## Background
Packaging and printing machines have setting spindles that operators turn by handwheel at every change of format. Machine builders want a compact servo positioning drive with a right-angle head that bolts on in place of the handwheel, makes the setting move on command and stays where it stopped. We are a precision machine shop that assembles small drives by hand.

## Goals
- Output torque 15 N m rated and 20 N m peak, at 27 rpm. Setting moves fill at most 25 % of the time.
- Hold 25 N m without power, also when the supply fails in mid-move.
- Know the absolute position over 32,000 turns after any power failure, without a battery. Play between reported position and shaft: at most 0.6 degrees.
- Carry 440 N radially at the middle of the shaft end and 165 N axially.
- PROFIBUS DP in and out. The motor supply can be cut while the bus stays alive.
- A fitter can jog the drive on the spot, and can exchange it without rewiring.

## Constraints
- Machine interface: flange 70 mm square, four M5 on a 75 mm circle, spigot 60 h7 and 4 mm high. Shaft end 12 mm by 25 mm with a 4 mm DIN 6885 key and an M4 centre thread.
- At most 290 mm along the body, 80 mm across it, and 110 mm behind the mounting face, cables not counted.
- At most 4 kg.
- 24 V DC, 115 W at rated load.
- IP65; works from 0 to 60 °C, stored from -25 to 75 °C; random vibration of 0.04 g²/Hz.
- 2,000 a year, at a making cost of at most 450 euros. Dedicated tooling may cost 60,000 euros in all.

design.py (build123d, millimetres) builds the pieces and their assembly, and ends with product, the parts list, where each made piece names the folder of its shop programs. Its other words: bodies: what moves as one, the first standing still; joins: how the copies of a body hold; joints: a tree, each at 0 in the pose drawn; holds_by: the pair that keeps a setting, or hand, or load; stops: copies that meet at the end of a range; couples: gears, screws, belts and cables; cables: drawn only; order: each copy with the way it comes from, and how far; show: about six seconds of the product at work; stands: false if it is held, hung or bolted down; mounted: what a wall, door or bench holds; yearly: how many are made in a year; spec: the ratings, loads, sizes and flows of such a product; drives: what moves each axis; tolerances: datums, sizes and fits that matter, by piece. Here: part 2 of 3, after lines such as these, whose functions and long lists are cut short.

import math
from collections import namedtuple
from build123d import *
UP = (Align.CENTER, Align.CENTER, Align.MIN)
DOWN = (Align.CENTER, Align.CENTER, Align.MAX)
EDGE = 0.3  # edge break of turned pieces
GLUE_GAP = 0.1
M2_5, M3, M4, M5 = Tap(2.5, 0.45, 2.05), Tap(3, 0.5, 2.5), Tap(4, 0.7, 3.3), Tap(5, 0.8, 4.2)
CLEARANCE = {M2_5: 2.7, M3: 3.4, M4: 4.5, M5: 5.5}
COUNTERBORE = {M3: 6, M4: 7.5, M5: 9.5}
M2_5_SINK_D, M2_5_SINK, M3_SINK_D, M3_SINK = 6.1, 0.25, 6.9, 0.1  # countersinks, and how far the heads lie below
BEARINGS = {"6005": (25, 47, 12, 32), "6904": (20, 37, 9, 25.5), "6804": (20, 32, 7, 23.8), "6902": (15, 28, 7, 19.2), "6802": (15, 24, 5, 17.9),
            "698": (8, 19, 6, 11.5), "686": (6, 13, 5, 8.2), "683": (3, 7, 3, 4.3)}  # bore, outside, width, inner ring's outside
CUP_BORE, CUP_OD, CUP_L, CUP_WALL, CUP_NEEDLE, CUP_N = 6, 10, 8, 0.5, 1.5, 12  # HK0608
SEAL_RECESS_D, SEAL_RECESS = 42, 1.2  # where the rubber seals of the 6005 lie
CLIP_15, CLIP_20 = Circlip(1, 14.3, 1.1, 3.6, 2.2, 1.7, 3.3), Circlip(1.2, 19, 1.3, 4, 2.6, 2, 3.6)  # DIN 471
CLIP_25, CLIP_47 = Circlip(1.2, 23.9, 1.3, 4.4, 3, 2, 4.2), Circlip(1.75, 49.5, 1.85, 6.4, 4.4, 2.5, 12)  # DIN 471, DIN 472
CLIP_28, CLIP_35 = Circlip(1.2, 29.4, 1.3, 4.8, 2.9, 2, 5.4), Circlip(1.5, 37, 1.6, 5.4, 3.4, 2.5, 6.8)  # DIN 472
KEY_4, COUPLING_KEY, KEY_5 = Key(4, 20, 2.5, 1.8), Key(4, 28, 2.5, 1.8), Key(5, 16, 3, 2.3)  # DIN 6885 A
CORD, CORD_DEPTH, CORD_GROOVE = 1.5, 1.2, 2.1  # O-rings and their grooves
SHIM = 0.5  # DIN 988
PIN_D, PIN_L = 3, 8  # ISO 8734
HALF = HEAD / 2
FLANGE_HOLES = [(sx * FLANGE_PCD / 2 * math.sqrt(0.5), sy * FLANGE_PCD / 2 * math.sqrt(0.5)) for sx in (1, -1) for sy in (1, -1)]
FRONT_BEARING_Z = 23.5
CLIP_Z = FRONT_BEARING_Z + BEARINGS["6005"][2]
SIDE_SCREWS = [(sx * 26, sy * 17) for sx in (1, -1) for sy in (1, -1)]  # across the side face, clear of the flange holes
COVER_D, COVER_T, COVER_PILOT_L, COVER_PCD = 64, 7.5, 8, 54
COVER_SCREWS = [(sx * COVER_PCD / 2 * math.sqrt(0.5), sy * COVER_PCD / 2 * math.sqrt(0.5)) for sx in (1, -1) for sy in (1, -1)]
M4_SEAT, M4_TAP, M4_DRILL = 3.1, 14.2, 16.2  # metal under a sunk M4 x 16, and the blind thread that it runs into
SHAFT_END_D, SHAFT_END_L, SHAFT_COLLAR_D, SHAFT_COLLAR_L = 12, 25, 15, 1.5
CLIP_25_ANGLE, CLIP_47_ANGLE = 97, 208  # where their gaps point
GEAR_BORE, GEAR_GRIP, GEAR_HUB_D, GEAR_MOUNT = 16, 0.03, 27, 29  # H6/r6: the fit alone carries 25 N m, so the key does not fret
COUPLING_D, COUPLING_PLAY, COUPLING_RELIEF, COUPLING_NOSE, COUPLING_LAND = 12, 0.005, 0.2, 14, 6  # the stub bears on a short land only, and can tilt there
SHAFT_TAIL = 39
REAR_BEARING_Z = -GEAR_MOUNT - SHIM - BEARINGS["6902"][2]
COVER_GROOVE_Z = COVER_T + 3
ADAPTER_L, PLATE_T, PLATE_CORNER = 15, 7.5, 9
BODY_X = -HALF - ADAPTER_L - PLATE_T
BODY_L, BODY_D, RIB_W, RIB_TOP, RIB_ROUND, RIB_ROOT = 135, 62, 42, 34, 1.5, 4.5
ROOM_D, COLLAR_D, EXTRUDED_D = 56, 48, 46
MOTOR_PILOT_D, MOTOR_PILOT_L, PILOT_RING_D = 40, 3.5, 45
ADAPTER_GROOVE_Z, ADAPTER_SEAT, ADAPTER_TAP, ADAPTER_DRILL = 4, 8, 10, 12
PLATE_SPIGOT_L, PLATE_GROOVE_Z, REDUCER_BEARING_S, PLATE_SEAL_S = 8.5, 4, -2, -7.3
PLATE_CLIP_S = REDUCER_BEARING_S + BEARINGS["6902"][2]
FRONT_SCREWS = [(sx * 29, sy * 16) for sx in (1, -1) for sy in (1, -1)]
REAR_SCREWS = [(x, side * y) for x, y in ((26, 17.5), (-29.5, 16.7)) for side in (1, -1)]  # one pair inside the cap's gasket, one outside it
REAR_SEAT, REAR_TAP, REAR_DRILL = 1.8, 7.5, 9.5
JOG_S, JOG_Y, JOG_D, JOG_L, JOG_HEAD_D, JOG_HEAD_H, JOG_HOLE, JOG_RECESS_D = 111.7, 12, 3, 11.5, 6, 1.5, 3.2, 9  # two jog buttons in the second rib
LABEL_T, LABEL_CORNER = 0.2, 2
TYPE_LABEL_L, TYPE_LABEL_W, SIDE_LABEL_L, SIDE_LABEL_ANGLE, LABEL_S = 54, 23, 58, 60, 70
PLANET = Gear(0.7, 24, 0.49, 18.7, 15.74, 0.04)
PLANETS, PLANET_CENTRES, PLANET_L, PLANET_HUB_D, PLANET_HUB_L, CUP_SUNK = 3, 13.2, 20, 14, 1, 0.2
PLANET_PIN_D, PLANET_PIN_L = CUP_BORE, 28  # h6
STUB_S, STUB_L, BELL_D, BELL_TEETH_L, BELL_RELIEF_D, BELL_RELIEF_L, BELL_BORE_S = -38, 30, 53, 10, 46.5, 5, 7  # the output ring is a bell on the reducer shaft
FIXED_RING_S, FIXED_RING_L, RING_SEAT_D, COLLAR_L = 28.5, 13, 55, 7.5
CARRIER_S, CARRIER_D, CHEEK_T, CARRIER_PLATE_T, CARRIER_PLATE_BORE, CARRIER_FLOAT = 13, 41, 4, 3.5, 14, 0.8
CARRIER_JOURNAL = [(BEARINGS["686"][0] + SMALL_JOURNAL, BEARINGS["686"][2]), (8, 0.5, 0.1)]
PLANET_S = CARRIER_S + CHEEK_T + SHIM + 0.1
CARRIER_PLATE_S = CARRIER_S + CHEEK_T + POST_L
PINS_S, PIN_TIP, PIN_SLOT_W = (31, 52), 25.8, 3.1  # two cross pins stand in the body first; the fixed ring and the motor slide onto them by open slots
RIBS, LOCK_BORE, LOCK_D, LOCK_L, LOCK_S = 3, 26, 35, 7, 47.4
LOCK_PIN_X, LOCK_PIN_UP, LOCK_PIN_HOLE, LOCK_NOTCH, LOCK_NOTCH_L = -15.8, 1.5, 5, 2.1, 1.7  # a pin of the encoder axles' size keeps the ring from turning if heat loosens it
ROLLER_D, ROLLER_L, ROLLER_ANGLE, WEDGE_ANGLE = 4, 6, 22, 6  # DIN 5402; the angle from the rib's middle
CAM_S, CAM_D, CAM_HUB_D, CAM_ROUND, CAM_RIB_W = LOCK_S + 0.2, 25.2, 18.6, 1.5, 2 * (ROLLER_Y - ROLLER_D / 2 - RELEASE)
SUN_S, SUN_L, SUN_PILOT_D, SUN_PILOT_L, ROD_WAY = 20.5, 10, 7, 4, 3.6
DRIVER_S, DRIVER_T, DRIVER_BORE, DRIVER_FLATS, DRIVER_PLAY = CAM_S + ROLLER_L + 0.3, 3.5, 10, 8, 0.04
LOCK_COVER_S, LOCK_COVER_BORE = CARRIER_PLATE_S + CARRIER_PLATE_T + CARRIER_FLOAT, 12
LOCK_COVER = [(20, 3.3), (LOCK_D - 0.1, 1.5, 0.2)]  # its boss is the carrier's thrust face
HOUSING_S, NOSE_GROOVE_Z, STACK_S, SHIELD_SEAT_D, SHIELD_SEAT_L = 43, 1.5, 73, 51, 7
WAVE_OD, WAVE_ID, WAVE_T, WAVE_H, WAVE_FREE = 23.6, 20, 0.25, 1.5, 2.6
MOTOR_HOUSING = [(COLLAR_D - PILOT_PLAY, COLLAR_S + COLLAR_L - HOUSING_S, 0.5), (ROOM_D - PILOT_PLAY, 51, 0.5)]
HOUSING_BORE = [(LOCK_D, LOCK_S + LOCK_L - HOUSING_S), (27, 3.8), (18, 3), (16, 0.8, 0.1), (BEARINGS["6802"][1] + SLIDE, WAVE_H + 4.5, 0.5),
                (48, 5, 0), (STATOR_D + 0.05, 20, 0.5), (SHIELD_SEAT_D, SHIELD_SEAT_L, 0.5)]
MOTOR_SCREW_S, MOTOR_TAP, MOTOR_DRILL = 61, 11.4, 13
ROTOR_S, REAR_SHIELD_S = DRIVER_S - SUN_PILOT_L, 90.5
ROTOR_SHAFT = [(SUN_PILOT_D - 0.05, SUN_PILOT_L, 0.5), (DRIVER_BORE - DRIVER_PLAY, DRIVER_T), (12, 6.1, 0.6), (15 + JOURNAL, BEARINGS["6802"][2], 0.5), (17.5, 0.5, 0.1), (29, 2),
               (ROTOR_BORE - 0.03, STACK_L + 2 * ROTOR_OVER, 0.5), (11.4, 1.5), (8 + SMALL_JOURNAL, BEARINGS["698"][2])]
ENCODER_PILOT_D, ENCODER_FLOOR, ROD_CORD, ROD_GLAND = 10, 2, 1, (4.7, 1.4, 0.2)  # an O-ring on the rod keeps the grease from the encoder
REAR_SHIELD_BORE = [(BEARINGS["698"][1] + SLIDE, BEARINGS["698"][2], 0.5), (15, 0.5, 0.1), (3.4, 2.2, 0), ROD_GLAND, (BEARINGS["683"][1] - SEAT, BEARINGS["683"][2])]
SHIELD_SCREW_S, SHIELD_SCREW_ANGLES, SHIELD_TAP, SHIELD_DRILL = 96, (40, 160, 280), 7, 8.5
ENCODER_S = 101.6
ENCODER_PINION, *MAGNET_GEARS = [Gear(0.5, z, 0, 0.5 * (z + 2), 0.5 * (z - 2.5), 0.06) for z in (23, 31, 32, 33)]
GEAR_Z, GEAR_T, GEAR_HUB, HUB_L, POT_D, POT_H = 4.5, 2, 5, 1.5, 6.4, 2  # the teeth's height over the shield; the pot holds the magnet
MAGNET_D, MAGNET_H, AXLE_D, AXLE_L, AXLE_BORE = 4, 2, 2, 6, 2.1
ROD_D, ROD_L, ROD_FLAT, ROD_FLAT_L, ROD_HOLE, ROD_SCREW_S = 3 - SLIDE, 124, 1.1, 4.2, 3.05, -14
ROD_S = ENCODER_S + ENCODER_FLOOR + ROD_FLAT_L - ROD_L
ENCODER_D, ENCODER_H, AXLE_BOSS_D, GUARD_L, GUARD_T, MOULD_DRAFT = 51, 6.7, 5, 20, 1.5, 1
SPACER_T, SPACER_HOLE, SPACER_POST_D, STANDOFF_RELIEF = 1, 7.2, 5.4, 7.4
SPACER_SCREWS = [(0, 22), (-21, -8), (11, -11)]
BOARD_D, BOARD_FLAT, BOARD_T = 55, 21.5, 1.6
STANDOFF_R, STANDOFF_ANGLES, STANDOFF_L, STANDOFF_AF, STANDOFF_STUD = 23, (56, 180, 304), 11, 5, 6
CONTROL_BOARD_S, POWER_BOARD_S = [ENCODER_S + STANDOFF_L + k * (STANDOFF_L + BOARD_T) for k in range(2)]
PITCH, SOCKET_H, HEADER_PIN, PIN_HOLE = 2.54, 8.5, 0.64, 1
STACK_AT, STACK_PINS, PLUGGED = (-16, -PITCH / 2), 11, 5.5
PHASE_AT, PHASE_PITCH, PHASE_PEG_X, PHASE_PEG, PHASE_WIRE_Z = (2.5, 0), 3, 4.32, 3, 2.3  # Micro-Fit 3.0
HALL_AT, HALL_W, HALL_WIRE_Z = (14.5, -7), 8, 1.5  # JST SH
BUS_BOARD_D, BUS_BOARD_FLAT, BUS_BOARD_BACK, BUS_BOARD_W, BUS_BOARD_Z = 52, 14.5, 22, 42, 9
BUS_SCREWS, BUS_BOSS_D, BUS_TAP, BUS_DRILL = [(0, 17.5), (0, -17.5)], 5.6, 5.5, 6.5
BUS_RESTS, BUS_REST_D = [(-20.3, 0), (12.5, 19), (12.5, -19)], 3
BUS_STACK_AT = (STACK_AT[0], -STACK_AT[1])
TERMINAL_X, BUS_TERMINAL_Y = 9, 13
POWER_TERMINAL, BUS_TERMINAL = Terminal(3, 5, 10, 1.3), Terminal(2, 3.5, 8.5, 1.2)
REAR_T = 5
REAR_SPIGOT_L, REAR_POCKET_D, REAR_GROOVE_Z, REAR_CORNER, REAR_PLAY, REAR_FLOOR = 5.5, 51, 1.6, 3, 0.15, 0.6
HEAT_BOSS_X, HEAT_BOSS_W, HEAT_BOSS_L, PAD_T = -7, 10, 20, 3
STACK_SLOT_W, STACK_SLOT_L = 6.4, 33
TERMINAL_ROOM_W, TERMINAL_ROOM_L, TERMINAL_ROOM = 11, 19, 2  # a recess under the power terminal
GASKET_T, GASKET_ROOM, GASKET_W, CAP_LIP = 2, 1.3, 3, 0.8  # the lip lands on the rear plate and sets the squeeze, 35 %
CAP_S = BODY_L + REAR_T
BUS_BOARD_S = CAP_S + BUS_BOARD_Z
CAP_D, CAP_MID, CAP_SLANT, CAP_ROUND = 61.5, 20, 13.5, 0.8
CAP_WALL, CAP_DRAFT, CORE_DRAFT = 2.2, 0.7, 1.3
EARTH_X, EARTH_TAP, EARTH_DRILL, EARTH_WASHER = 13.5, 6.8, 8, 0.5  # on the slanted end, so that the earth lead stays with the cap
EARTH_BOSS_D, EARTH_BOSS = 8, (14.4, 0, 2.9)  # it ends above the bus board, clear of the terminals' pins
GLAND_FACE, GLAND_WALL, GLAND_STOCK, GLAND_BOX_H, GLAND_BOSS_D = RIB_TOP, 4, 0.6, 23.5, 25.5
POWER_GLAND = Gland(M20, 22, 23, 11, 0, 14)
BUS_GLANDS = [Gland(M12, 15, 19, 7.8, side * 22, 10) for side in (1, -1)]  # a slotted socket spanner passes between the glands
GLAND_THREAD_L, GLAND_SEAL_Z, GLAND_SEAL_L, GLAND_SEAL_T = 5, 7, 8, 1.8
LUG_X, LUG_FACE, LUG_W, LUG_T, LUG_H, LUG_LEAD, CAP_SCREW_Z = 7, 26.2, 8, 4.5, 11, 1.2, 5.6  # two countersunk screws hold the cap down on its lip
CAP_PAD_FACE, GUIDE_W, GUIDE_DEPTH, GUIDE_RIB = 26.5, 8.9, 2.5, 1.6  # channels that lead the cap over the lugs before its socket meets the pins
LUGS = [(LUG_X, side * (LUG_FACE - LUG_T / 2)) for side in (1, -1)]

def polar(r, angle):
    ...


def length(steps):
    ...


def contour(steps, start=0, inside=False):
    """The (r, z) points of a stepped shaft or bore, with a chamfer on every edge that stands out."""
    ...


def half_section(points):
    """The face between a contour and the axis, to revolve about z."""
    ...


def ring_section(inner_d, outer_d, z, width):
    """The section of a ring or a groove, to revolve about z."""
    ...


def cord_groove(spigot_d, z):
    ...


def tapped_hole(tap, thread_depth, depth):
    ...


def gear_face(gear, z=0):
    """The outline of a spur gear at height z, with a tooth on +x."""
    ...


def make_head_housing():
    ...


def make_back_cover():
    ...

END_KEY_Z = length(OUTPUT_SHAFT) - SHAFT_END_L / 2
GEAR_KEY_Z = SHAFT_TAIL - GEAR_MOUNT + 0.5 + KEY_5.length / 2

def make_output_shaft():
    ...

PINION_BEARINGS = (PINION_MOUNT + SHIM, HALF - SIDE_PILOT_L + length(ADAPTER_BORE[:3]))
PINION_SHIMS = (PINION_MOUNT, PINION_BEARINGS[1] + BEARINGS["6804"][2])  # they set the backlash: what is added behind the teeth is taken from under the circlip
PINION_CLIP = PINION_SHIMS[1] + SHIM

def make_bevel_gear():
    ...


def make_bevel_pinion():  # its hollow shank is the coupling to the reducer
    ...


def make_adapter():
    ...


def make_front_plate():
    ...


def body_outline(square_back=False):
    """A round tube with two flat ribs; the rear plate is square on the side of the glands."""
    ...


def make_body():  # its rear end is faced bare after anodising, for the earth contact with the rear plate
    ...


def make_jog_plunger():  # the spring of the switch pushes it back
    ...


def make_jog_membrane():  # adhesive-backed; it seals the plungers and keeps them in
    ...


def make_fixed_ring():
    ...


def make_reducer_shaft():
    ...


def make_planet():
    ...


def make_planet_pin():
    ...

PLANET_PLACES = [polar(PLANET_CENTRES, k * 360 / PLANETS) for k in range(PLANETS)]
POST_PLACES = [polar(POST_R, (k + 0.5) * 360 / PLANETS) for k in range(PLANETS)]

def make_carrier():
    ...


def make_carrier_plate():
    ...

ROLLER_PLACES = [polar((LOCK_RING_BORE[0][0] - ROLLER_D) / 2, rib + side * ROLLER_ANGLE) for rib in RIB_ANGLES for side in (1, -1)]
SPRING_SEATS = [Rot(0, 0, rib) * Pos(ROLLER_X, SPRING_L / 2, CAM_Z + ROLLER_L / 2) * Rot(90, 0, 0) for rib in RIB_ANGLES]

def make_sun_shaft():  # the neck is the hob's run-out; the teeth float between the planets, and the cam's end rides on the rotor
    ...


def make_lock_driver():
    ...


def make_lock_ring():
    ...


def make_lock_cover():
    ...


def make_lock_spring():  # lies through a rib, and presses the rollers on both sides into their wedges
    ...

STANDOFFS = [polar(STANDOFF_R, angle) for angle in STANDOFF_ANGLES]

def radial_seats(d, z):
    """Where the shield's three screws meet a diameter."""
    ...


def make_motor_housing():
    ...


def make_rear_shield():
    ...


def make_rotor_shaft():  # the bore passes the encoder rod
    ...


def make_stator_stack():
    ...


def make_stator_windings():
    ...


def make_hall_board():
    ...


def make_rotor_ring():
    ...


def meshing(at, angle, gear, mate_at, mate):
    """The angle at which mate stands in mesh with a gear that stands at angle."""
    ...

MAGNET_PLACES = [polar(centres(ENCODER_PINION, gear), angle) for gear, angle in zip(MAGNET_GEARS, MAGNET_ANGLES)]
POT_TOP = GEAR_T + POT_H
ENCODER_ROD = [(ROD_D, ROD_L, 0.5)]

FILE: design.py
def make_encoder_rod():
    with BuildPart() as rod:
        revolve(half_section(contour(ENCODER_ROD)), Axis.Z)
        with Locations((ROD_FLAT, 0, ROD_L)):
            Box(ROD_D, ROD_D, ROD_FLAT_L, align=(Align.MIN, Align.CENTER, Align.MAX), mode=Mode.SUBTRACT)
    return rod.part


def gear_with_pot(teeth, hub_l):
    """Its teeth stand on z = 0."""
    with BuildPart() as gear:
        extrude(gear_face(teeth), GEAR_T, dir=(0, 0, 1))
        Cylinder(GEAR_HUB / 2, hub_l, align=DOWN)
        with Locations((0, 0, POT_TOP)):
            Cylinder(POT_D / 2, POT_H, align=DOWN)
            Hole((MAGNET_D + GLUE_GAP) / 2, MAGNET_H)
    return gear.part


def make_encoder_pinion():
    with BuildPart() as pinion:
        add(gear_with_pot(ENCODER_PINION, GEAR_Z - ENCODER_FLOOR))
        extrude(flatted(ROD_D + GLUE_GAP, ROD_FLAT + GLUE_GAP / 2), POT_TOP, both=True, mode=Mode.SUBTRACT)
    return pinion.part


def make_magnet_gear(teeth):
    with BuildPart() as gear:
        add(gear_with_pot(teeth, HUB_L))
        with Locations(Plane.XY.offset(-HUB_L).reverse()):
            CounterSinkHole(AXLE_BORE / 2, AXLE_BORE / 2 + EDGE, counter_sink_angle=90)
    return gear.part


def make_magnet_gear_31():
    return make_magnet_gear(MAGNET_GEARS[0])


def make_magnet_gear_32():
    return make_magnet_gear(MAGNET_GEARS[1])


def make_magnet_gear_33():
    return make_magnet_gear(MAGNET_GEARS[2])


def flatted(d, flat):
    """A disc with one flat."""
    with BuildSketch() as disc:
        Circle(d / 2)
        split(bisect_by=Plane.YZ.offset(flat), keep=Keep.BOTTOM)
    return disc.sketch


def encoder_outline():
    with BuildSketch() as outline:
        add(flatted(ENCODER_D, BOARD_FLAT))
        with Locations(*STANDOFFS):
            Circle(STANDOFF_RELIEF / 2, mode=Mode.SUBTRACT)
    return outline.sketch


def make_encoder_carrier():
    lean, wall_h = math.tan(math.radians(MOULD_DRAFT)), ENCODER_H - ENCODER_FLOOR
    with BuildPart() as carrier:
        extrude(encoder_outline(), ENCODER_FLOOR)
        with BuildSketch(Plane.XY.offset(ENCODER_FLOOR)):
            with Locations((BOARD_FLAT - GUARD_T / 2 - 0.1, 0)):
                SlotOverall(GUARD_L, GUARD_T, rotation=90)  # keeps the leads from the gears
        extrude(amount=wall_h, taper=MOULD_DRAFT)
        with Locations(Plane.XY.offset(ENCODER_FLOOR)):
            with Locations(*SPACER_SCREWS):
                Cone(SPACER_POST_D / 2 + wall_h * lean, SPACER_POST_D / 2, wall_h, align=UP)
            with Locations(*MAGNET_PLACES):
                Cylinder(AXLE_BOSS_D / 2, GEAR_Z - HUB_L - 0.1 - ENCODER_FLOOR, align=UP)
        Hole(ENCODER_PILOT_D / 2)
        with Locations(*MAGNET_PLACES):
            Hole((AXLE_D + GLUE_GAP / 2) / 2)
        with Locations(*SPACER_SCREWS):
            Cone(CLEARANCE[M2_5] / 2, CLEARANCE[M2_5] / 2 + ENCODER_H * lean, ENCODER_H, align=UP, mode=Mode.SUBTRACT)
    return carrier.part


def make_spacer_plate():  # keeps the gears on their axles, and their magnets off the chips
    with BuildPart() as plate:
        with BuildSketch():
            add(encoder_outline())
            with Locations((0, 0), *MAGNET_PLACES):
                Circle(SPACER_HOLE / 2, mode=Mode.SUBTRACT)
            with Locations(*SPACER_SCREWS):
                Circle(CLEARANCE[M2_5] / 2, mode=Mode.SUBTRACT)
        extrude(amount=SPACER_T)
    return plate.part


# ---------------------------------------------------------------- boards
def pin_grid(at=(0, 0)):
    """The two rows of stack pins, along y."""
    return [(at[0] + side * PITCH / 2, at[1] + ((STACK_PINS - 1) / 2 - k) * PITCH) for k in range(STACK_PINS) for side in (-1, 1)]


def terminal_pins(terminal, at=(0, 0)):
    return [(at[0], at[1] + (k - (terminal.poles - 1) / 2) * terminal.pitch) for k in range(terminal.poles)]


PHASE_PINS = [(PHASE_AT[0], PHASE_AT[1] + k * PHASE_PITCH) for k in (1, 0, -1)]
TERMINALS = [(POWER_TERMINAL, (TERMINAL_X, 0)), (BUS_TERMINAL, (TERMINAL_X, BUS_TERMINAL_Y)), (BUS_TERMINAL, (TERMINAL_X, -BUS_TERMINAL_Y))]


def bus_board_outline():
    with BuildSketch() as outline:
        add(flatted(BUS_BOARD_D, BUS_BOARD_FLAT))
        Rectangle(2 * BUS_BOARD_BACK, BUS_BOARD_W, mode=Mode.INTERSECT)
    return outline.sketch


def bare_board(outline, screws, *holes):
    with BuildPart() as board:
        extrude(outline, BOARD_T)
        for d, places in [(CLEARANCE[M2_5], screws), *holes]:
            with Locations(*places):
                Hole(d / 2)
    return board.part


def make_control_board():
    return bare_board(flatted(BOARD_D, BOARD_FLAT), STANDOFFS, (PIN_HOLE, pin_grid(STACK_AT)))


def make_power_board():
    return bare_board(flatted(BOARD_D, BOARD_FLAT), STANDOFFS, (PIN_HOLE, pin_grid(STACK_AT) + PHASE_PINS), (PHASE_PEG, [(PHASE_AT[0] + PHASE_PEG_X, PHASE_AT[1])]))


def make_bus_board():
    return bare_board(bus_board_outline(), BUS_SCREWS, (PIN_HOLE, pin_grid(BUS_STACK_AT)), *[(t.hole, terminal_pins(t, at)) for t, at in TERMINALS])


def make_pin_socket():
    with BuildPart() as socket:
        Box(2 * PITCH, STACK_PINS * PITCH, SOCKET_H, align=UP)
        with Locations(*pin_grid()):
            Box(HEADER_PIN, HEADER_PIN, 3, align=DOWN)
            with Locations((0, 0, SOCKET_H)):
                Box(0.9, 0.9, PLUGGED + 1, align=DOWN, mode=Mode.SUBTRACT)
    return socket.part


def make_stacking_header():
    """Stands on the power board; its tails reach the control board's socket, and its posts the cap's."""
    below, above = BOARD_T + STANDOFF_L - SOCKET_H + PLUGGED, BUS_BOARD_S - SOCKET_H + PLUGGED - POWER_BOARD_S - BOARD_T
    with BuildPart() as header:
        with Locations((0, 0, 0), (0, 0, above - PLUGGED - 1 - PITCH)):
            Box(2 * PITCH, STACK_PINS * PITCH, PITCH, align=UP)
        with Locations((0, 0, -below)), Locations(*pin_grid()):
            Box(HEADER_PIN, HEADER_PIN, below + above, align=UP)
    return header.part


def make_terminal_block(terminal):  # the wires enter from +x
    with BuildPart() as block:
        with BuildSketch(Plane.XZ):
            with BuildLine():
                Polyline((-3.6, 0), (4, 0), (4, 6.4), (2.6, terminal.height), (-3.2, terminal.height), (-3.6, 6.4), close=True)
            make_face()
        extrude(amount=terminal.poles * terminal.pitch / 2, both=True)
        with Locations(*terminal_pins(terminal)):
            Cylinder(0.5, 3.5, align=DOWN)
            with Locations((1.5, 0, 1.6)):
                Box(6, terminal.pitch - 1.2, 4, align=UP, mode=Mode.SUBTRACT)
            with Locations((0, 0, terminal.height)):
                Cylinder(0.36 * terminal.pitch, 1, align=DOWN, mode=Mode.SUBTRACT)
                Box(0.7 * terminal.pitch, 0.6, 1.8, align=DOWN, mode=Mode.SUBTRACT)  # the screw's slot
    return block.part


def make_phase_socket():  # its mouth faces +x
    with BuildPart() as socket:
        with Locations((4, 0, 0)):
            Box(9.9, 12.6, 4.6, align=UP)
        with Locations((5.5, 0, 0.6)):
            Box(7, 9, 3.4, align=UP, mode=Mode.SUBTRACT)
        with Locations((PHASE_PEG_X, 0, 0)):
            Cylinder(PHASE_PEG / 2 - 0.1, 2.6, align=DOWN)
        with GridLocations(1, PHASE_PITCH, 1, 3):
            Box(HEADER_PIN, HEADER_PIN, 3, align=DOWN)
    return socket.part


PHASE_PLUG_END = 15.5


def make_phase_plug():
    with BuildPart() as plug:
        with Locations((2, 0, PHASE_WIRE_Z)):
            Box(7, 8.9, 3.3, align=(Align.MIN, Align.CENTER, Align.CENTER))
        with Locations((PHASE_PLUG_END, 0, PHASE_WIRE_Z)):
            Box(PHASE_PLUG_END - 9, 9.8, 4.2, align=(Align.MAX, Align.CENTER, Align.CENTER))
            with Locations((-5, 0, 2.1)):
                Box(3, 3.4, 1.4, align=UP)  # the latch, which also keys it
            with Locations((-9, 0, 2.9)):
                Box(7, 3.4, 0.8, align=UP)
    return plug.part


def make_hall_socket():  # its mouth faces +x
    with BuildPart() as socket:
        with Locations((0.5, 0, 0)):
            Box(4.2, HALL_W, 2.9, align=UP)
        with Locations((1.2, 0, HALL_WIRE_Z)):
            Box(3, HALL_W - 1.2, 2, mode=Mode.SUBTRACT)
    return socket.part


HALL_PLUG_END = 4.6


def make_hall_plug():
    with BuildPart() as plug:
        with Locations((-0.3, 0, HALL_WIRE_Z)):
            Box(3, HALL_W - 1.3, 1.9, align=(Align.MIN, Align.CENTER, Align.CENTER))
        with Locations((HALL_PLUG_END, 0, HALL_WIRE_Z)):
            Box(HALL_PLUG_END - 2.6, HALL_W, 2.6, align=(Align.MAX, Align.CENTER, Align.CENTER))
    return plug.part


# ---------------------------------------------------------------- rear plate and cap
REAR_SPIGOT = [(ROOM_D - REAR_PLAY, REAR_SPIGOT_L + 1, 0.5)]


def heat_boss_outline():
    with BuildSketch() as outline:
        with Locations((HEAT_BOSS_X, 0)):
            RectangleRounded(HEAT_BOSS_W, HEAT_BOSS_L, 1.5)
    return outline.sketch


def terminal_room_outline():
    with BuildSketch() as outline:
        with Locations((TERMINAL_X, 0)):
            RectangleRounded(TERMINAL_ROOM_W, TERMINAL_ROOM_L, 3.5)
    return outline.sketch


def make_rear_plate():
    with BuildPart() as plate:
        extrude(body_outline(square_back=True), REAR_T)
        revolve(half_section(contour(REAR_SPIGOT, -REAR_SPIGOT_L)), Axis.Z)
        revolve(cord_groove(ROOM_D, -REAR_GROOVE_Z - CORD_GROOVE), Axis.Z, mode=Mode.SUBTRACT)
        with BuildSketch(Plane.XY.offset(REAR_FLOOR)):
            Circle(REAR_POCKET_D / 2)
            add(heat_boss_outline(), mode=Mode.SUBTRACT)
        extrude(amount=-REAR_FLOOR - REAR_SPIGOT_L, mode=Mode.SUBTRACT)
        with BuildSketch():
            with Locations(STACK_AT):
                SlotOverall(STACK_SLOT_L, STACK_SLOT_W, rotation=90)
        extrude(amount=REAR_T, mode=Mode.SUBTRACT)
        with BuildSketch(Plane.XY.offset(REAR_T)):
            add(terminal_room_outline())
        extrude(amount=-TERMINAL_ROOM, mode=Mode.SUBTRACT)
        with Locations(Plane.XY.offset(REAR_T)):
            with Locations(*REAR_SCREWS):
                CounterBoreHole(CLEARANCE[M3] / 2, COUNTERBORE[M3] / 2, REAR_T - REAR_SEAT, REAR_T + 0.1)
            with Locations(*LUGS):
                Box(LUG_W, LUG_T, LUG_H, align=UP)
        chamfer(plate.edges().group_by(Axis.Z)[-1], LUG_LEAD)
        with Locations(Plane.XZ), Locations((LUG_X, REAR_T + CAP_SCREW_Z)):
            Hole(M3.d / 2)
    return plate.part


def make_thermal_pad():
    with BuildPart() as pad:
        extrude(heat_boss_outline(), PAD_T)
    return pad.part


ROOF = Plane((0, 0, CAP_MID), x_dir=(math.cos(math.radians(CAP_SLANT)), 0, math.sin(math.radians(CAP_SLANT))), z_dir=(-math.sin(math.radians(CAP_SLANT)), 0, math.cos(math.radians(CAP_SLANT))))
CAP_TALL = 30


def cap_outline(inset, front):
    with BuildSketch() as outline:
        Circle(CAP_D / 2 - inset)
        split(bisect_by=Plane.YZ, keep=Keep.BOTTOM)
        Rectangle(front, CAP_D - 2 * inset, align=(Align.MIN, Align.CENTER))
        fillet(outline.vertices().group_by(Axis.X)[-1], REAR_CORNER)
    return outline.sketch


def cap_shoulders(inset, draft, boss):
    """What is taken off the square corners, so that the slanted end stays round."""
    with BuildPart() as shoulders:
        with Locations((6, 0, GLAND_BOX_H - inset)):
            Box(CAP_D, 2 * CAP_D, CAP_TALL, align=(Align.MIN, Align.CENTER, Align.MIN))
        Cone(CAP_D / 2 - inset, CAP_D / 2 - inset - CAP_TALL * math.tan(math.radians(draft)), CAP_TALL, align=UP, mode=Mode.SUBTRACT)
        if boss:
            with Locations(Plane.YZ), Locations((POWER_GLAND.y, POWER_GLAND.z)):
                Cylinder(GLAND_BOSS_D / 2, CAP_D, align=UP, mode=Mode.SUBTRACT)
    return shoulders.part


def cap_outside():
    with BuildPart() as outside:
        extrude(cap_outline(0, GLAND_FACE + GLAND_STOCK), CAP_TALL, taper=CAP_DRAFT)
        split(bisect_by=ROOF, keep=Keep.BOTTOM)
        fillet(outside.faces().sort_by(Axis.Z)[-1].edges(), CAP_ROUND)
        add(cap_shoulders(0, CAP_DRAFT, True), mode=Mode.SUBTRACT)
    return outside.part


def cap_room():
    with BuildPart() as room:
        with BuildSketch():
            add(cap_outline(CAP_WALL, GLAND_FACE - GLAND_WALL))
            with Locations(*[(LUG_X, side * (CAP_PAD_FACE + GUIDE_DEPTH)) for side in (1, -1)]):
                Rectangle(GUIDE_W + 2 * GUIDE_RIB, 4 * GUIDE_DEPTH, mode=Mode.SUBTRACT)
            with Locations((LUG_X, 0)):
                Rectangle(GUIDE_W, 2 * CAP_PAD_FACE)
        extrude(amount=CAP_TALL, taper=CORE_DRAFT)
        split(bisect_by=ROOF.offset(-CAP_WALL), keep=Keep.BOTTOM)
        add(cap_shoulders(CAP_WALL, CORE_DRAFT, False), mode=Mode.SUBTRACT)
        extrude(cap_outline(CAP_LIP, GLAND_FACE - CAP_LIP), GASKET_ROOM, taper=CORE_DRAFT)
        for d, places in ((BUS_BOSS_D, BUS_SCREWS), (BUS_REST_D, BUS_RESTS), (EARTH_BOSS_D, [EARTH_BOSS])):
            with Locations((0, 0, BUS_BOARD_Z + BOARD_T)), Locations(*places):
                Cone(d / 2, d / 2 + CAP_MID * math.tan(math.radians(CORE_DRAFT)), CAP_MID, align=UP, mode=Mode.SUBTRACT)
    return room.part


CAP_SIDE = CAP_D / 2 - CAP_SCREW_Z * math.tan(math.radians(CAP_DRAFT))
CAP_SCREW_SEATS = [Plane((LUG_X, side * CAP_SIDE, CAP_SCREW_Z), z_dir=(0, side, 0)) for side in (1, -1)]
GLAND_DEPTH = GLAND_WALL + 5


def make_cap():
    with BuildPart() as cap:
        add(cap_outside())
        add(cap_room(), mode=Mode.SUBTRACT)
        split(bisect_by=Plane.YZ.offset(GLAND_FACE), keep=Keep.BOTTOM)
        with Locations(Plane.YZ.offset(GLAND_FACE)):
            for gland in (POWER_GLAND, *BUS_GLANDS):
                with Locations((gland.y, gland.z)):
                    Hole(gland.thread.d / 2, GLAND_DEPTH)
        with Locations(*CAP_SCREW_SEATS):
            CounterSinkHole(CLEARANCE[M3] / 2, M3_SINK_D / 2, 2 * CAP_WALL, counter_sink_angle=90)
            Cylinder(M3_SINK_D / 2, 1, align=UP, mode=Mode.SUBTRACT)
        with Locations(Plane.XY.offset(BUS_BOARD_Z + BOARD_T).reverse()), Locations(*BUS_SCREWS):
            add(tapped_hole(M2_5, BUS_TAP, BUS_DRILL), mode=Mode.SUBTRACT)
        with Locations(ROOF), Locations((EARTH_X, 0)):
            add(tapped_hole(M4, EARTH_TAP, EARTH_DRILL), mode=Mode.SUBTRACT)
    return cap.part


GASKET_INSET = CAP_LIP + 0.1


def make_cap_gasket():  # closed-cell EPDM with an adhesive back
    with BuildPart() as gasket:
        with BuildSketch():
            add(cap_outline(GASKET_INSET, GLAND_FACE - GASKET_INSET))
            add(cap_outline(GASKET_INSET + GASKET_W, GLAND_FACE - GASKET_INSET - GASKET_W), mode=Mode.SUBTRACT)
        extrude(amount=GASKET_T)
    return gasket.part


def make_type_label():
    with BuildPart() as label:
        with BuildSketch():
            RectangleRounded(TYPE_LABEL_L, TYPE_LABEL_W, LABEL_CORNER)
        extrude(amount=LABEL_T)
    return label.part


def make_side_label():  # lies on the round flank
    with BuildPart() as label:
        revolve(ring_section(BODY_D, BODY_D + 2 * LABEL_T, 0, SIDE_LABEL_L).rotate(Axis.Z, -SIDE_LABEL_ANGLE / 2), Axis.Z, SIDE_LABEL_ANGLE)
    return label.part


# ---------------------------------------------------------------- bought parts
def make_ring(bore, outside, width, edge=0):
    with BuildPart() as ring:
        revolve(half_section(contour([(outside, width, edge)])), Axis.Z)
        Hole(bore / 2)
    return ring.part


def make_inner_ring(name):
    bore, _, width, shoulder = BEARINGS[name]
    with BuildPart() as ring:
        Cylinder(shoulder / 2, width, align=UP)
        revolve(half_section(contour([(bore, width)], inside=True)), Axis.Z, mode=Mode.SUBTRACT)
    return ring.part


def make_outer_ring(name, recess_d=None, recess=0.3):  # drawn in one with balls and cage
    bore, outside, width, shoulder = BEARINGS[name]
    recess_d = recess_d or outside - (shoulder - bore)
    with BuildPart() as ring:
        revolve(half_section(contour([(outside, width)])), Axis.Z)
        revolve(half_section(contour([(recess_d, recess, 0), (shoulder + 0.1, width - 2 * recess, 0), (recess_d, recess, 0)], inside=True)), Axis.Z, mode=Mode.SUBTRACT)
    return ring.part


def make_shaft_circlip(clip):  # its gap is at -y
    inner, wide = clip.groove / 2, 2 * clip.hole
    across = clip.gap / 2 + wide / 2
    with BuildPart() as ring:
        with BuildSketch() as flat:
            with Locations((0, 0.2 * clip.back)):
                Circle(inner + 0.8 * clip.back)
            with Locations((-across, -0.6 * inner), (across, -0.6 * inner)):
                Rectangle(wide, inner + clip.lug, align=(Align.CENTER, Align.MAX))
            Circle(inner + clip.lug, mode=Mode.INTERSECT)
            Circle(inner, mode=Mode.SUBTRACT)
            Rectangle(clip.gap, inner + 2 * clip.lug, align=(Align.CENTER, Align.MAX), mode=Mode.SUBTRACT)
            fillet(flat.vertices(), 0.15 * clip.back)
            down = math.sqrt((inner + clip.lug - clip.hole) ** 2 - across**2)
            with Locations((-across, -down), (across, -down)):
                Circle(clip.hole / 2, mode=Mode.SUBTRACT)
        extrude(amount=clip.thick)
    return ring.part


def make_bore_circlip(clip):  # its gap is at -y
    outer = clip.groove / 2
    reach = outer - clip.lug + clip.hole
    turn = math.degrees(math.asin((clip.gap / 2 + 1.5 * clip.hole) / reach))
    with BuildPart() as ring:
        with BuildSketch():
            Circle(outer)
            with Locations((0, -0.2 * clip.back)):
                Circle(outer - 0.8 * clip.back, mode=Mode.SUBTRACT)
            with PolarLocations(reach + 0.5, 2, -90 - turn, 4 * turn):
                RectangleRounded(clip.lug - 0.6, 3.4 * clip.hole, 1.5)
            Circle(outer, mode=Mode.INTERSECT)
            Rectangle(clip.gap, 2 * outer, align=(Align.CENTER, Align.MAX), mode=Mode.SUBTRACT)
            with PolarLocations(reach, 2, -90 - turn, 4 * turn):
                Circle(clip.hole / 2, mode=Mode.SUBTRACT)
        extrude(amount=clip.thick)
    return ring.part


def make_key(key):
    with BuildPart() as bar:
        with BuildSketch():
            SlotOverall(key.length, key.width)
        extrude(amount=key.width)
        chamfer([edge for face in bar.faces().filter_by(Axis.Z) for edge in face.edges()], 0.2)
    return bar.part


def make_o_ring(bore, cord=CORD):
    with BuildPart() as ring:
        Torus((bore + cord) / 2, cord / 2)
    return ring.part


def make_lip_seal(bore, outside, width):  # the open side faces +z
    r, h = bore / 2, (outside - bore) / 2
    shape = [(0.9, 0), (1, 0.1), (1, 0.9), (0.9, 1), (0.7, 1), (0.7, 0.3), (0.4, 0.3), (0.3, 0.95), (0.15, 0.95), (0, 0.72), (0.18, 0.28), (0.2, 0)]
    with BuildPart() as seal:
        with BuildSketch(Plane.XZ):
            with BuildLine():
                Polyline(*[(r + a * h, b * width) for a, b in shape], close=True)
            make_face()
        revolve(axis=Axis.Z)
    return seal.part


WAVE_BITE = 0.2  # drawn so far into each face that it presses on


def make_wave_washer():
    wave = (WAVE_H + 2 * WAVE_BITE - WAVE_T) / 2
    edges = [Edge.make_spline([(*polar(d / 2, a), wave + wave * math.cos(math.radians(3 * a))) for a in range(0, 360, 10)], periodic=True) for d in (WAVE_ID, WAVE_OD)]
    with BuildPart() as washer:
        extrude(Face.make_surface_from_curves(*edges), WAVE_T, dir=(0, 0, 1))
    return washer.part


def make_cup_cup():
    with BuildPart() as cup:
        Cylinder(CUP_OD / 2, CUP_L)
        fillet(cup.edges().filter_by(GeomType.CIRCLE), 0.8 * CUP_WALL)  # drawn and rolled over
        Cylinder(CUP_OD / 2 - CUP_WALL, CUP_L - 2 * CUP_WALL, mode=Mode.SUBTRACT)
        Cylinder(CUP_BORE / 2 + 0.2 * CUP_NEEDLE, CUP_L, mode=Mode.SUBTRACT)  # the lips keep the cage in
    return Pos(0, 0, CUP_L / 2) * cup.part


def make_cup_needles():
    middle, room = (CUP_BORE + CUP_NEEDLE) / 2, CUP_L - 2 * CUP_WALL
    with BuildPart() as needles:
        Cylinder(middle + 0.25 * CUP_NEEDLE, room - 0.2)  # the cage
        Cylinder(middle - 0.2 * CUP_NEEDLE, room, mode=Mode.SUBTRACT)
        with PolarLocations(middle, CUP_N):
            Cylinder(CUP_NEEDLE / 2 - 0.01, room - 0.4 * CUP_NEEDLE - 0.6)
    return Pos(0, 0, CUP_L / 2) * needles.part


def make_pin(d, long):
    with BuildPart() as pin:
        revolve(half_section(contour([(d, long, 0.1 * d)])), Axis.Z)
    return pin.part


def shank(d, long):
    return [(0.38 * d, -long), (d / 2, 0.12 * d - long)]


def make_cap_screw(tap, long):  # ISO 4762
    head, key = {M3: (5.5, 2.5), M4: (7, 3), M5: (8.5, 4)}[tap]
    with BuildPart() as screw:
        revolve(half_section([*shank(tap.d, long), (tap.d / 2, 0), (head / 2, 0), (head / 2, 0.9 * tap.d), (head / 2 - 0.1 * tap.d, tap.d)]), Axis.Z)
        with BuildSketch(Plane.XY.offset(tap.d)):
            RegularPolygon(key / 2, 6, major_radius=False)
        extrude(amount=-0.55 * tap.d, mode=Mode.SUBTRACT)
    return screw.part


def make_countersunk_screw(tap, long):  # ISO 10642
    with BuildPart() as screw:
        revolve(half_section([*shank(tap.d, long), (tap.d / 2, -0.62 * tap.d), (1.12 * tap.d, 0)]), Axis.Z)
        with BuildSketch():
            RegularPolygon(tap.d / 3, 6, major_radius=False)
        extrude(amount=-0.44 * tap.d, mode=Mode.SUBTRACT)
    return screw.part


def make_pan_screw(d, long, head, high):  # ISO 7045, ISO 7049
    with BuildPart() as screw:
        revolve(half_section([*shank(d, long), (d / 2, 0), (head / 2, 0), (head / 2, 0.45 * high), (0.3 * head, high)]), Axis.Z)
        with Locations((0, 0, high)), PolarLocations(0, 2, 0, 180):
            Box(0.5 * head, 0.12 * head, 0.55 * high, align=DOWN, mode=Mode.SUBTRACT)
    return screw.part


def make_set_screw(tap, long):  # ISO 4026
    with BuildPart() as screw:
        revolve(half_section([*shank(tap.d, long), (tap.d / 2, 0)]), Axis.Z)
        with BuildSketch():
            RegularPolygon(tap.d / 4, 6, major_radius=False)
        extrude(amount=-0.52 * tap.d, mode=Mode.SUBTRACT)
    return screw.part


def make_standoff():
    with BuildPart() as standoff:
        with BuildSketch():
            RegularPolygon(STANDOFF_AF / 2, 6, major_radius=False)
        extrude(amount=STANDOFF_L)
        revolve(half_section([*shank(M2_5.d, STANDOFF_STUD), (M2_5.d / 2, 0)]), Axis.Z)
        with Locations((0, 0, STANDOFF_L)):
            Hole(M2_5.d / 2, STANDOFF_STUD)
    return standoff.part


def make_gland(gland):  # body, O-ring and cap nut drawn as one
    r = gland.flats / 2
    with BuildPart() as body:
        revolve(half_section([(1.11 * r, 0), (1.11 * r, 3.2), (r, 4), (0.86 * r, 4), (0.86 * r, 5.5), (r, 5.5), (1.11 * r, 6.3), (1.11 * r, 0.6 * gland.height),
                              (0.96 * r, 0.66 * gland.height), (0.96 * r, 0.8 * gland.height), (gland.cable / 2 + 1.5, gland.height)]), Axis.Z)
        with BuildSketch():
            RegularPolygon(r, 6, major_radius=False, rotation=30)
        extrude(amount=gland.height, mode=Mode.INTERSECT)
        revolve(half_section([(gland.thread.d / 2 - 0.7, -GLAND_THREAD_L), (gland.thread.d / 2, 0.7 - GLAND_THREAD_L), (gland.thread.d / 2, 0)]), Axis.Z)
        Hole(gland.cable / 2 + 0.1)
        revolve(ring_section(gland.cable, gland.cable + 2 * GLAND_SEAL_T, GLAND_SEAL_Z, GLAND_SEAL_L), Axis.Z, mode=Mode.SUBTRACT)
    return body.part


def make_gland_seal(gland):  # the cap nut squeezes it onto the cable
    with BuildPart() as seal:
        revolve(ring_section(gland.cable, gland.cable + 2 * GLAND_SEAL_T, GLAND_SEAL_Z, GLAND_SEAL_L), Axis.Z)
    return seal.part


# ---------------------------------------------------------------- places
OUTPUT = Location(Plane((0, 0, HALF), x_dir=(1, 0, 0), z_dir=(0, -1, 0)))
DRIVE = Location(Plane((BODY_X, 0, HALF), x_dir=(0, 1, 0), z_dir=(-1, 0, 0)))
FLIP, RADIAL = Rot(0, 180, 0), Rot(0, 90, 0)
KEYED = OUTPUT * Rot(0, 0, 180)  # the output's keys point at the body
COUPLED = DRIVE * Rot(0, 0, 180)  # the reducer shaft, with a tooth of its ring in a gap of each planet


def at(station, place=(0, 0), angle=0):
    return DRIVE * Pos(*place, station) * Rot(0, 0, angle)


def head_at(z, place=(0, 0), angle=0):
    return OUTPUT * Pos(*place, z) * Rot(0, 0, angle)


def point(x, y, station):
    return list(at(station, (x, y)).position)


def way(x, y, z):
    return [-z, x, -y]


APEX_S, ADAPTER_S = BODY_X, -PLATE_T - ADAPTER_L
GEARS_S = ENCODER_S + GEAR_Z
MAGNET_GEAR_ANGLES = [meshing((0, 0), 0, ENCODER_PINION, place, gear) for place, gear in zip(MAGNET_PLACES, MAGNET_GEARS)]
CUP_PLACES = [at(PLANET_S + z, place) for place in PLANET_PLACES for z in (CUP_SUNK, PLANET_L - CUP_SUNK - CUP_L)]
ROTOR_BEARINGS_S = (ROTOR_S + length(ROTOR_SHAFT[:3]), REAR_SHIELD_S)
ROD_BEARING_S = REAR_SHIELD_S + length(REAR_SHIELD_BORE[:-1])
JOG_PLACES = [(RIB_TOP, side * JOG_Y) for side in (1, -1)]
IN_CAP = at(BUS_BOARD_S) * Rot(180, 0, 0)  # the bus board's face toward the drive

GLAND_PLACES = [at(CAP_S + gland.z, (GLAND_FACE, gland.y)) * Rot(0, 90, 90) for gland in (POWER_GLAND, *BUS_GLANDS)]

if __name__ == "__main__":
    m4x16, m3x8, standoff, planet, cup, needles = make_cap_screw(M4, 16), make_cap_screw(M3, 8), make_standoff(), make_planet(), make_cup_cup(), make_cup_needles()
    m5x16, m3x10, m2_5x6, m2_5x12 = make_cap_screw(M5, 16), make_countersunk_screw(M3, 10), make_pan_screw(2.5, 6, 5, 2.1), make_pan_screw(2.5, 12, 5, 2.1)
    m2_5x8, washer, roller, spring, plunger = make_countersunk_screw(M2_5, 8), make_ring(6, 12, SHIM), make_pin(ROLLER_D, ROLLER_L), make_lock_spring(), make_jog_plunger()
    clip_15, body_ring, inner_6902, outer_6902, socket = make_shaft_circlip(CLIP_15), make_o_ring(53), make_inner_ring("6902"), make_outer_ring("6902"), make_pin_socket()
    bearing_seal, side_label, bus_gland, bus_terminal = make_ring(32.1, SEAL_RECESS_D, 0.9), make_side_label(), make_gland(BUS_GLANDS[0]), make_terminal_block(BUS_TERMINAL)
    cross_pin, planet_pin, axle, magnet = make_pin(PIN_D, PIN_L), make_planet_pin(), make_pin(AXLE_D, AXLE_L), make_pin(MAGNET_D, MAGNET_H)
    bus_gland_seal = make_gland_seal(BUS_GLANDS[0])
    assembly = Compound(children=[
        head_at(0) * make_head_housing(),  # Head housing-1
        head_at(-HALF - COVER_T) * make_back_cover(),  # Back cover-1
        head_at(-HALF - COVER_T + COVER_GROOVE_Z + CORD_GROOVE / 2) * make_o_ring(41),  # Cover O-ring-1
        *[head_at(-HALF - M4_SEAT, place) * FLIP * m4x16 for place in COVER_SCREWS],  # Cover screw, thread lock
        KEYED * Pos(0, 0, -SHAFT_TAIL) * make_output_shaft(),  # Output shaft-1
        KEYED * Pos(SHAFT_END_D / 2 - KEY_4.shaft_depth, 0, END_KEY_Z - SHAFT_TAIL) * RADIAL * make_key(KEY_4),  # Output key-1
        KEYED * Pos(GEAR_BORE / 2 - KEY_5.shaft_depth, 0, GEAR_KEY_Z - SHAFT_TAIL) * RADIAL * make_key(KEY_5),  # Gear key-1
        KEYED * make_bevel_gear(),  # Bevel gear-1
        head_at(-GEAR_MOUNT - SHIM) * make_ring(15, 21, SHIM),  # Gear shim-1
        head_at(FRONT_BEARING_Z) * make_inner_ring("6005"),  # Output bearing inner ring-1
        head_at(FRONT_BEARING_Z) * make_outer_ring("6005", SEAL_RECESS_D, SEAL_RECESS),  # Output bearing outer ring-1
        *[head_at(z) * bearing_seal for z in (CLIP_Z - SEAL_RECESS, FRONT_BEARING_Z + SEAL_RECESS - 0.9)],  # Output bearing seal
        head_at(CLIP_Z, angle=CLIP_25_ANGLE + 90) * make_shaft_circlip(CLIP_25),  # Output shaft circlip-1
        head_at(CLIP_Z, angle=CLIP_47_ANGLE + 90) * make_bore_circlip(CLIP_47),  # Output bore circlip-1
        head_at(REAR_BEARING_Z) * inner_6902,  # Tail bearing inner ring-1
        head_at(REAR_BEARING_Z) * outer_6902,  # Tail bearing outer ring-1
        head_at(REAR_BEARING_Z - CLIP_15.thick) * clip_15,  # Tail circlip-1
        at(ADAPTER_S) * make_adapter(),  # Adapter-1
        at(ADAPTER_S - ADAPTER_GROOVE_Z - CORD_GROOVE / 2) * make_o_ring(41),  # Adapter O-ring-1
        *[at(ADAPTER_S + ADAPTER_SEAT, place) * m5x16 for place in SIDE_SCREWS],  # Adapter screw, thread lock
        COUPLED * Pos(0, 0, APEX_S) * Rot(180, 0, 0) * make_bevel_pinion(),  # Bevel pinion-1
        *[at(APEX_S + s) * make_ring(20, 28, SHIM) for s in PINION_SHIMS],  # Pinion shim
        at(APEX_S + PINION_BEARINGS[0]) * make_inner_ring("6904"),  # Pinion bearing inner ring-1
        at(APEX_S + PINION_BEARINGS[0]) * make_outer_ring("6904"),  # Pinion bearing outer ring-1
        at(APEX_S + PINION_BEARINGS[1]) * make_inner_ring("6804"),  # Shank bearing inner ring-1
        at(APEX_S + PINION_BEARINGS[1]) * make_outer_ring("6804"),  # Shank bearing outer ring-1
        at(APEX_S + PINION_CLIP) * make_shaft_circlip(CLIP_20),  # Pinion circlip-1
        at(-PLATE_T - CORD_DEPTH / 2) * make_o_ring(PILOT_RING_D),  # Pilot O-ring-1
        *[at(0, place) * m4x16 for place in FLANGE_HOLES],  # Flange screw, thread lock
        at(0) * make_front_plate(),  # Front plate-1
        *[at(s + CORD_GROOVE / 2) * body_ring for s in (PLATE_GROOVE_Z, BODY_L - REAR_GROOVE_Z - CORD_GROOVE)],  # Body O-ring
        *[at(-M4_SEAT, place) * FLIP * m4x16 for place in FRONT_SCREWS],  # Front plate screw, thread lock
        at(PLATE_SEAL_S) * make_lip_seal(15, 24, 4),  # Reducer shaft seal-1
        at(REDUCER_BEARING_S) * inner_6902,  # Reducer bearing inner ring-1
        at(REDUCER_BEARING_S) * outer_6902,  # Reducer bearing outer ring-1
        at(PLATE_CLIP_S) * make_bore_circlip(CLIP_28),  # Reducer bore circlip-1
        at(REDUCER_BEARING_S - CLIP_15.thick) * clip_15,  # Reducer circlip-1
        COUPLED * Pos(0, 0, STUB_S) * make_reducer_shaft(),  # Reducer shaft-1
        COUPLED * Pos(COUPLING_D / 2 - COUPLING_KEY.shaft_depth, 0, STUB_S + STUB_L / 2) * RADIAL * make_key(COUPLING_KEY),  # Coupling key-1
        at(ROD_SCREW_S, (ROD_D / 2 + 4, 0)) * RADIAL * make_set_screw(M3, 4),  # Rod screw, thread lock-1
        at(0) * make_body(),  # Body-1
        at(FIXED_RING_S) * make_fixed_ring(),  # Fixed ring-1
        *[at(s, (PIN_TIP, 0)) * RADIAL * cross_pin for s in PINS_S],  # Cross pin
        at(CARRIER_S) * make_carrier(),  # Carrier-1
        at(CARRIER_PLATE_S) * make_carrier_plate(),  # Carrier plate-1
        *[at(CARRIER_PLATE_S + CARRIER_PLATE_T - M3_SINK, place) * m3x10 for place in POST_PLACES],  # Carrier screw, thread lock
        at(CARRIER_S - length(CARRIER_JOURNAL)) * make_inner_ring("686"),  # Carrier bearing inner ring-1
        at(CARRIER_S - length(CARRIER_JOURNAL)) * make_outer_ring("686"),  # Carrier bearing outer ring-1
        *[at(CARRIER_PLATE_S + CARRIER_PLATE_T - 0.2 - PLANET_PIN_L, place) * planet_pin for place in PLANET_PLACES],  # Planet pin
        *[at(PLANET_S, place, 180 / PLANET.teeth) * planet for place in PLANET_PLACES],  # Planet
        *[place * cup for place in CUP_PLACES],  # Planet bearing cup
        *[place * needles for place in CUP_PLACES],  # Planet bearing needles
        *[at(s, place) * washer for s in (CARRIER_S + CHEEK_T, CARRIER_PLATE_S - SHIM) for place in PLANET_PLACES],  # Planet washer
        at(HOUSING_S) * make_motor_housing(),  # Motor housing-1
        at(HOUSING_S + NOSE_GROOVE_Z + CORD_GROOVE / 2) * make_o_ring(PILOT_RING_D),  # Nose O-ring-1
        at(MOTOR_SCREW_S, (RIB_TOP, 0)) * RADIAL * m5x16,  # Motor screw-1
        at(LOCK_COVER_S + LOCK_COVER[0][1] - CLIP_35.thick) * make_bore_circlip(CLIP_35),  # Lock circlip-1
        at(LOCK_COVER_S) * make_lock_cover(),  # Lock cover-1
        at(LOCK_S) * make_lock_ring(),  # Lock ring-1
        at(LOCK_S + LOCK_L - LOCK_PIN_UP, (LOCK_PIN_X, 0)) * axle,  # Lock pin-1
        at(SUN_S) * make_sun_shaft(),  # Sun shaft-1
        *[at(CAM_S, place) * roller for place in ROLLER_PLACES],  # Lock roller
        *[at(SUN_S) * seat * spring for seat in SPRING_SEATS],  # Lock spring
        at(DRIVER_S) * make_lock_driver(),  # Lock driver-1
        at(HOUSING_S + length(HOUSING_BORE[:3])) * FLIP * make_lip_seal(12, 18, 3),  # Rotor shaft seal-1
        at(ROTOR_BEARINGS_S[0] - WAVE_H - WAVE_BITE) * make_wave_washer(),  # Wave washer-1
        at(ROTOR_BEARINGS_S[0]) * make_inner_ring("6802"),  # Front rotor bearing inner ring-1
        at(ROTOR_BEARINGS_S[0]) * make_outer_ring("6802"),  # Front rotor bearing outer ring-1
        at(ROTOR_S) * make_rotor_shaft(),  # Rotor shaft-1
        at(STACK_S) * make_rotor_ring(),  # Motor rotor-1
        at(STACK_S) * make_stator_stack(),  # Motor stator-1
        at(STACK_S) * make_stator_windings(),  # Motor windings-1
        at(STACK_S) * make_hall_board(),  # Motor Hall board-1
        at(ROTOR_BEARINGS_S[1]) * make_inner_ring("698"),  # Rear rotor bearing inner ring-1
        at(ROTOR_BEARINGS_S[1]) * make_outer_ring("698"),  # Rear rotor bearing outer ring-1
        at(REAR_SHIELD_S) * make_rear_shield(),  # Rear shield-1
        *[at(0) * seat.offset(-M2_5_SINK).location * m2_5x8 for seat in radial_seats(MOTOR_HOUSING[1][0], SHIELD_SCREW_S)],  # Shield screw, thread lock
        at(ROD_BEARING_S - ROD_GLAND[1] / 2) * make_o_ring(3, ROD_CORD),  # Rod O-ring-1
        at(ROD_BEARING_S) * make_inner_ring("683"),  # Rod bearing inner ring-1
        at(ROD_BEARING_S) * make_outer_ring("683"),  # Rod bearing outer ring-1
        at(ROD_S) * make_encoder_rod(),  # Encoder rod-1
        at(ENCODER_S) * make_encoder_carrier(),  # Encoder carrier-1
        *[at(ENCODER_S, place) * axle for place in MAGNET_PLACES],  # Encoder axle
        at(GEARS_S) * make_encoder_pinion(),  # Encoder pinion-1
        at(GEARS_S, MAGNET_PLACES[0], MAGNET_GEAR_ANGLES[0]) * make_magnet_gear_31(),  # Magnet gear 31-1
        at(GEARS_S, MAGNET_PLACES[1], MAGNET_GEAR_ANGLES[1]) * make_magnet_gear_32(),  # Magnet gear 32-1
        at(GEARS_S, MAGNET_PLACES[2], MAGNET_GEAR_ANGLES[2]) * make_magnet_gear_33(),  # Magnet gear 33-1
        *[at(GEARS_S + POT_TOP - MAGNET_H, place) * magnet for place in (*MAGNET_PLACES, (0, 0))],  # Encoder magnet
        at(ENCODER_S + ENCODER_H) * make_spacer_plate(),  # Spacer plate-1
        *[at(ENCODER_S + ENCODER_H + SPACER_T, place) * m2_5x12 for place in SPACER_SCREWS],  # Spacer screw, thread lock
        *[at(s - STANDOFF_L, place) * standoff for s in (CONTROL_BOARD_S, POWER_BOARD_S) for place in STANDOFFS],  # Standoff, thread lock
        at(CONTROL_BOARD_S) * make_control_board(),  # Control board-1
        at(CONTROL_BOARD_S + BOARD_T, STACK_AT) * socket,  # Control socket-1
        at(CONTROL_BOARD_S + BOARD_T, HALL_AT) * make_hall_socket(),  # Hall socket-1
        at(CONTROL_BOARD_S + BOARD_T, HALL_AT) * make_hall_plug(),  # Hall plug-1
        at(POWER_BOARD_S) * make_power_board(),  # Power board-1
        at(POWER_BOARD_S + BOARD_T, STACK_AT) * make_stacking_header(),  # Stacking header-1
        at(POWER_BOARD_S + BOARD_T, PHASE_AT) * make_phase_socket(),  # Phase socket-1
        at(POWER_BOARD_S + BOARD_T, PHASE_AT) * make_phase_plug(),  # Phase plug-1
        *[at(POWER_BOARD_S + BOARD_T, place) * m2_5x6 for place in STANDOFFS],  # Power board screw, thread lock
        at(BODY_L - REAR_SPIGOT_L - PAD_T) * make_thermal_pad(),  # Thermal pad-1
        at(BODY_L) * make_rear_plate(),  # Rear plate-1
        *[at(BODY_L + REAR_SEAT, place) * m3x8 for place in REAR_SCREWS],  # Rear plate screw
        IN_CAP * Pos(0, 0, -BOARD_T) * make_bus_board(),  # Bus board-1
        IN_CAP * Pos(BUS_STACK_AT) * socket,  # Bus socket-1
        IN_CAP * Pos(TERMINALS[0][1]) * make_terminal_block(POWER_TERMINAL),  # Power terminal-1
        *[IN_CAP * Pos(place) * bus_terminal for _, place in TERMINALS[1:]],  # Bus terminal
        *[IN_CAP * Pos(place) * m2_5x6 for place in BUS_SCREWS],  # Bus board screw, thread lock
        at(CAP_S + GASKET_ROOM - GASKET_T) * make_cap_gasket(),  # Cap gasket-1
        at(CAP_S) * make_cap(),  # Cap-1
        *[at(CAP_S) * seat.offset(-M3_SINK).location * make_countersunk_screw(M3, 8) for seat in CAP_SCREW_SEATS],  # Cap screw
        *[at(JOG_S, place) * RADIAL * plunger for place in JOG_PLACES],  # Jog plunger
        at(JOG_S, (RIB_TOP, 0)) * RADIAL * make_jog_membrane(),  # Jog membrane-1
        GLAND_PLACES[0] * make_gland(POWER_GLAND),  # Power gland-1
        GLAND_PLACES[0] * make_gland_seal(POWER_GLAND),  # Power gland seal-1
        *[place * bus_gland for place in GLAND_PLACES[1:]],  # Bus gland
        *[place * bus_gland_seal for place in GLAND_PLACES[1:]],  # Bus gland seal
        at(CAP_S) * ROOF.location * Pos(EARTH_X, 0, 0) * make_ring(4.3, 8, EARTH_WASHER),  # Earth washer-1
        at(CAP_S) * ROOF.location * Pos(EARTH_X, 0, EARTH_WASHER) * make_pan_screw(4, 6, 8, 3.1),  # Earth screw-1
        at(LABEL_S + TYPE_LABEL_L / 2, (-RIB_TOP, 0)) * Rot(0, -90, 0) * make_type_label(),  # Type label-1
        *[at(LABEL_S, angle=angle) * side_label for angle in (90, 270)],  # Side label
    ])


def copies(name, count):
    return [f"{name}-{k + 1}" for k in range(count)]


def made(name, material, finish, **more):
    return {name: {"folder": name.lower().replace(" ", "_"), "material": material, "finish": finish, **more}}


def bought(name, material, finish, grams, **more):
    return {"bought": name, "material": material, "finish": finish, "grams": grams, **more}


def bearing(name, size):
    return {f"{name} bearing {ring} ring": {"bought": f"BEARING {size}"} for ring in ("inner", "outer")}


def rings(name, k=1):
    return [f"{name} bearing inner ring-{k}", f"{name} bearing outer ring-{k}"]


def thread(tap, male, start, end):
    return {"male": male, "d": tap.d, "pitch": tap.pitch, "from": [0, 0, start], "to": [0, 0, end]}


def hinge(name, place=(0, 0), station=0, on="frame"):
    return {"name": name, "type": "hinge", "on": on, "moves": name, "at": point(*place, station), "axis": way(0, 0, 1)}


def mesh(follower, driver, ratio, gears, **more):
    return {"follows": follower, "drive": driver, "ratio": ratio, "between": gears, **more}


def fit(d, z, size, place=(0, 0), **more):
    return {"at": [*place, z], "d": d, "size": size, **more}


def level(d, z, within):
    """A face that sets an end float."""
    return {"at": [0, d / 2, z], "place": within}


def put(names, direction, travel):
    return {"put": [names] if isinstance(names, str) else names, "from": direction, "travel": travel}


def first(name):
    return {"put": [name]}


def lead(d, finish, *places):
    """A wire through (x, y, station, direction) places along the body."""
    return {"d": d, "finish": finish, "through": [["frame", point(x, y, s), way(*heading)] for x, y, s, heading in places]}


FRONT, REAR, HIDDEN, SHOWN = way(0, 0, -1), way(0, 0, 1), way(1, 0, 0), way(-1, 0, 0)
ALUMINIUM, TOUGH_STEEL, CASE_STEEL = "aluminium 6061-T6", "alloy steel 42CrMo4", "case-hardening steel 16MnCr5"
MOTOR = "frameless torque motor 50 x 14, bore 26, 0.42 N m, 24 V winding, Hall sensors, winding thermistor"
NEEDLE_BEARING = "drawn cup needle bearing HK0608, 6 x 10 x 8"
GLAND_M20 = "slim brass cable gland M20 x 1.5 with O-ring, spanner 22, cable 6 to 12 mm, IP68"
GLAND_M12 = "wide-range brass EMC cable gland M12 x 1.5 with O-ring, spanner 15, cable 6.5 to 8 mm, IP68"
ALONG, INWARD = (0, 0, 1), (-1, 0, 0)
LEAD_X, PHASE_BEND, HALL_BEND = 23.3, 4.6, 3.3
PHASE_S, HALL_S, CLAMP_S = POWER_BOARD_S + BOARD_T + PHASE_WIRE_Z, CONTROL_BOARD_S + BOARD_T + HALL_WIRE_Z, BUS_BOARD_S - 3.6
GLAND_END, CLAMP_X = GLAND_FACE - GLAND_THREAD_L, TERMINAL_X + 1

product = {
    "name": "Compact servo positioning drive with right-angle head",
    "yearly": 2000,
    "pieces": {
        **made("Head housing", ALUMINIUM, "aluminium"), **made("Back cover", ALUMINIUM, "aluminium"), **made("Adapter", ALUMINIUM, "aluminium"),
        **made("Front plate", ALUMINIUM, "aluminium"), **made("Rear plate", ALUMINIUM, "aluminium"),
        **made("Motor housing", ALUMINIUM, "aluminium"), **made("Rear shield", ALUMINIUM, "aluminium"),
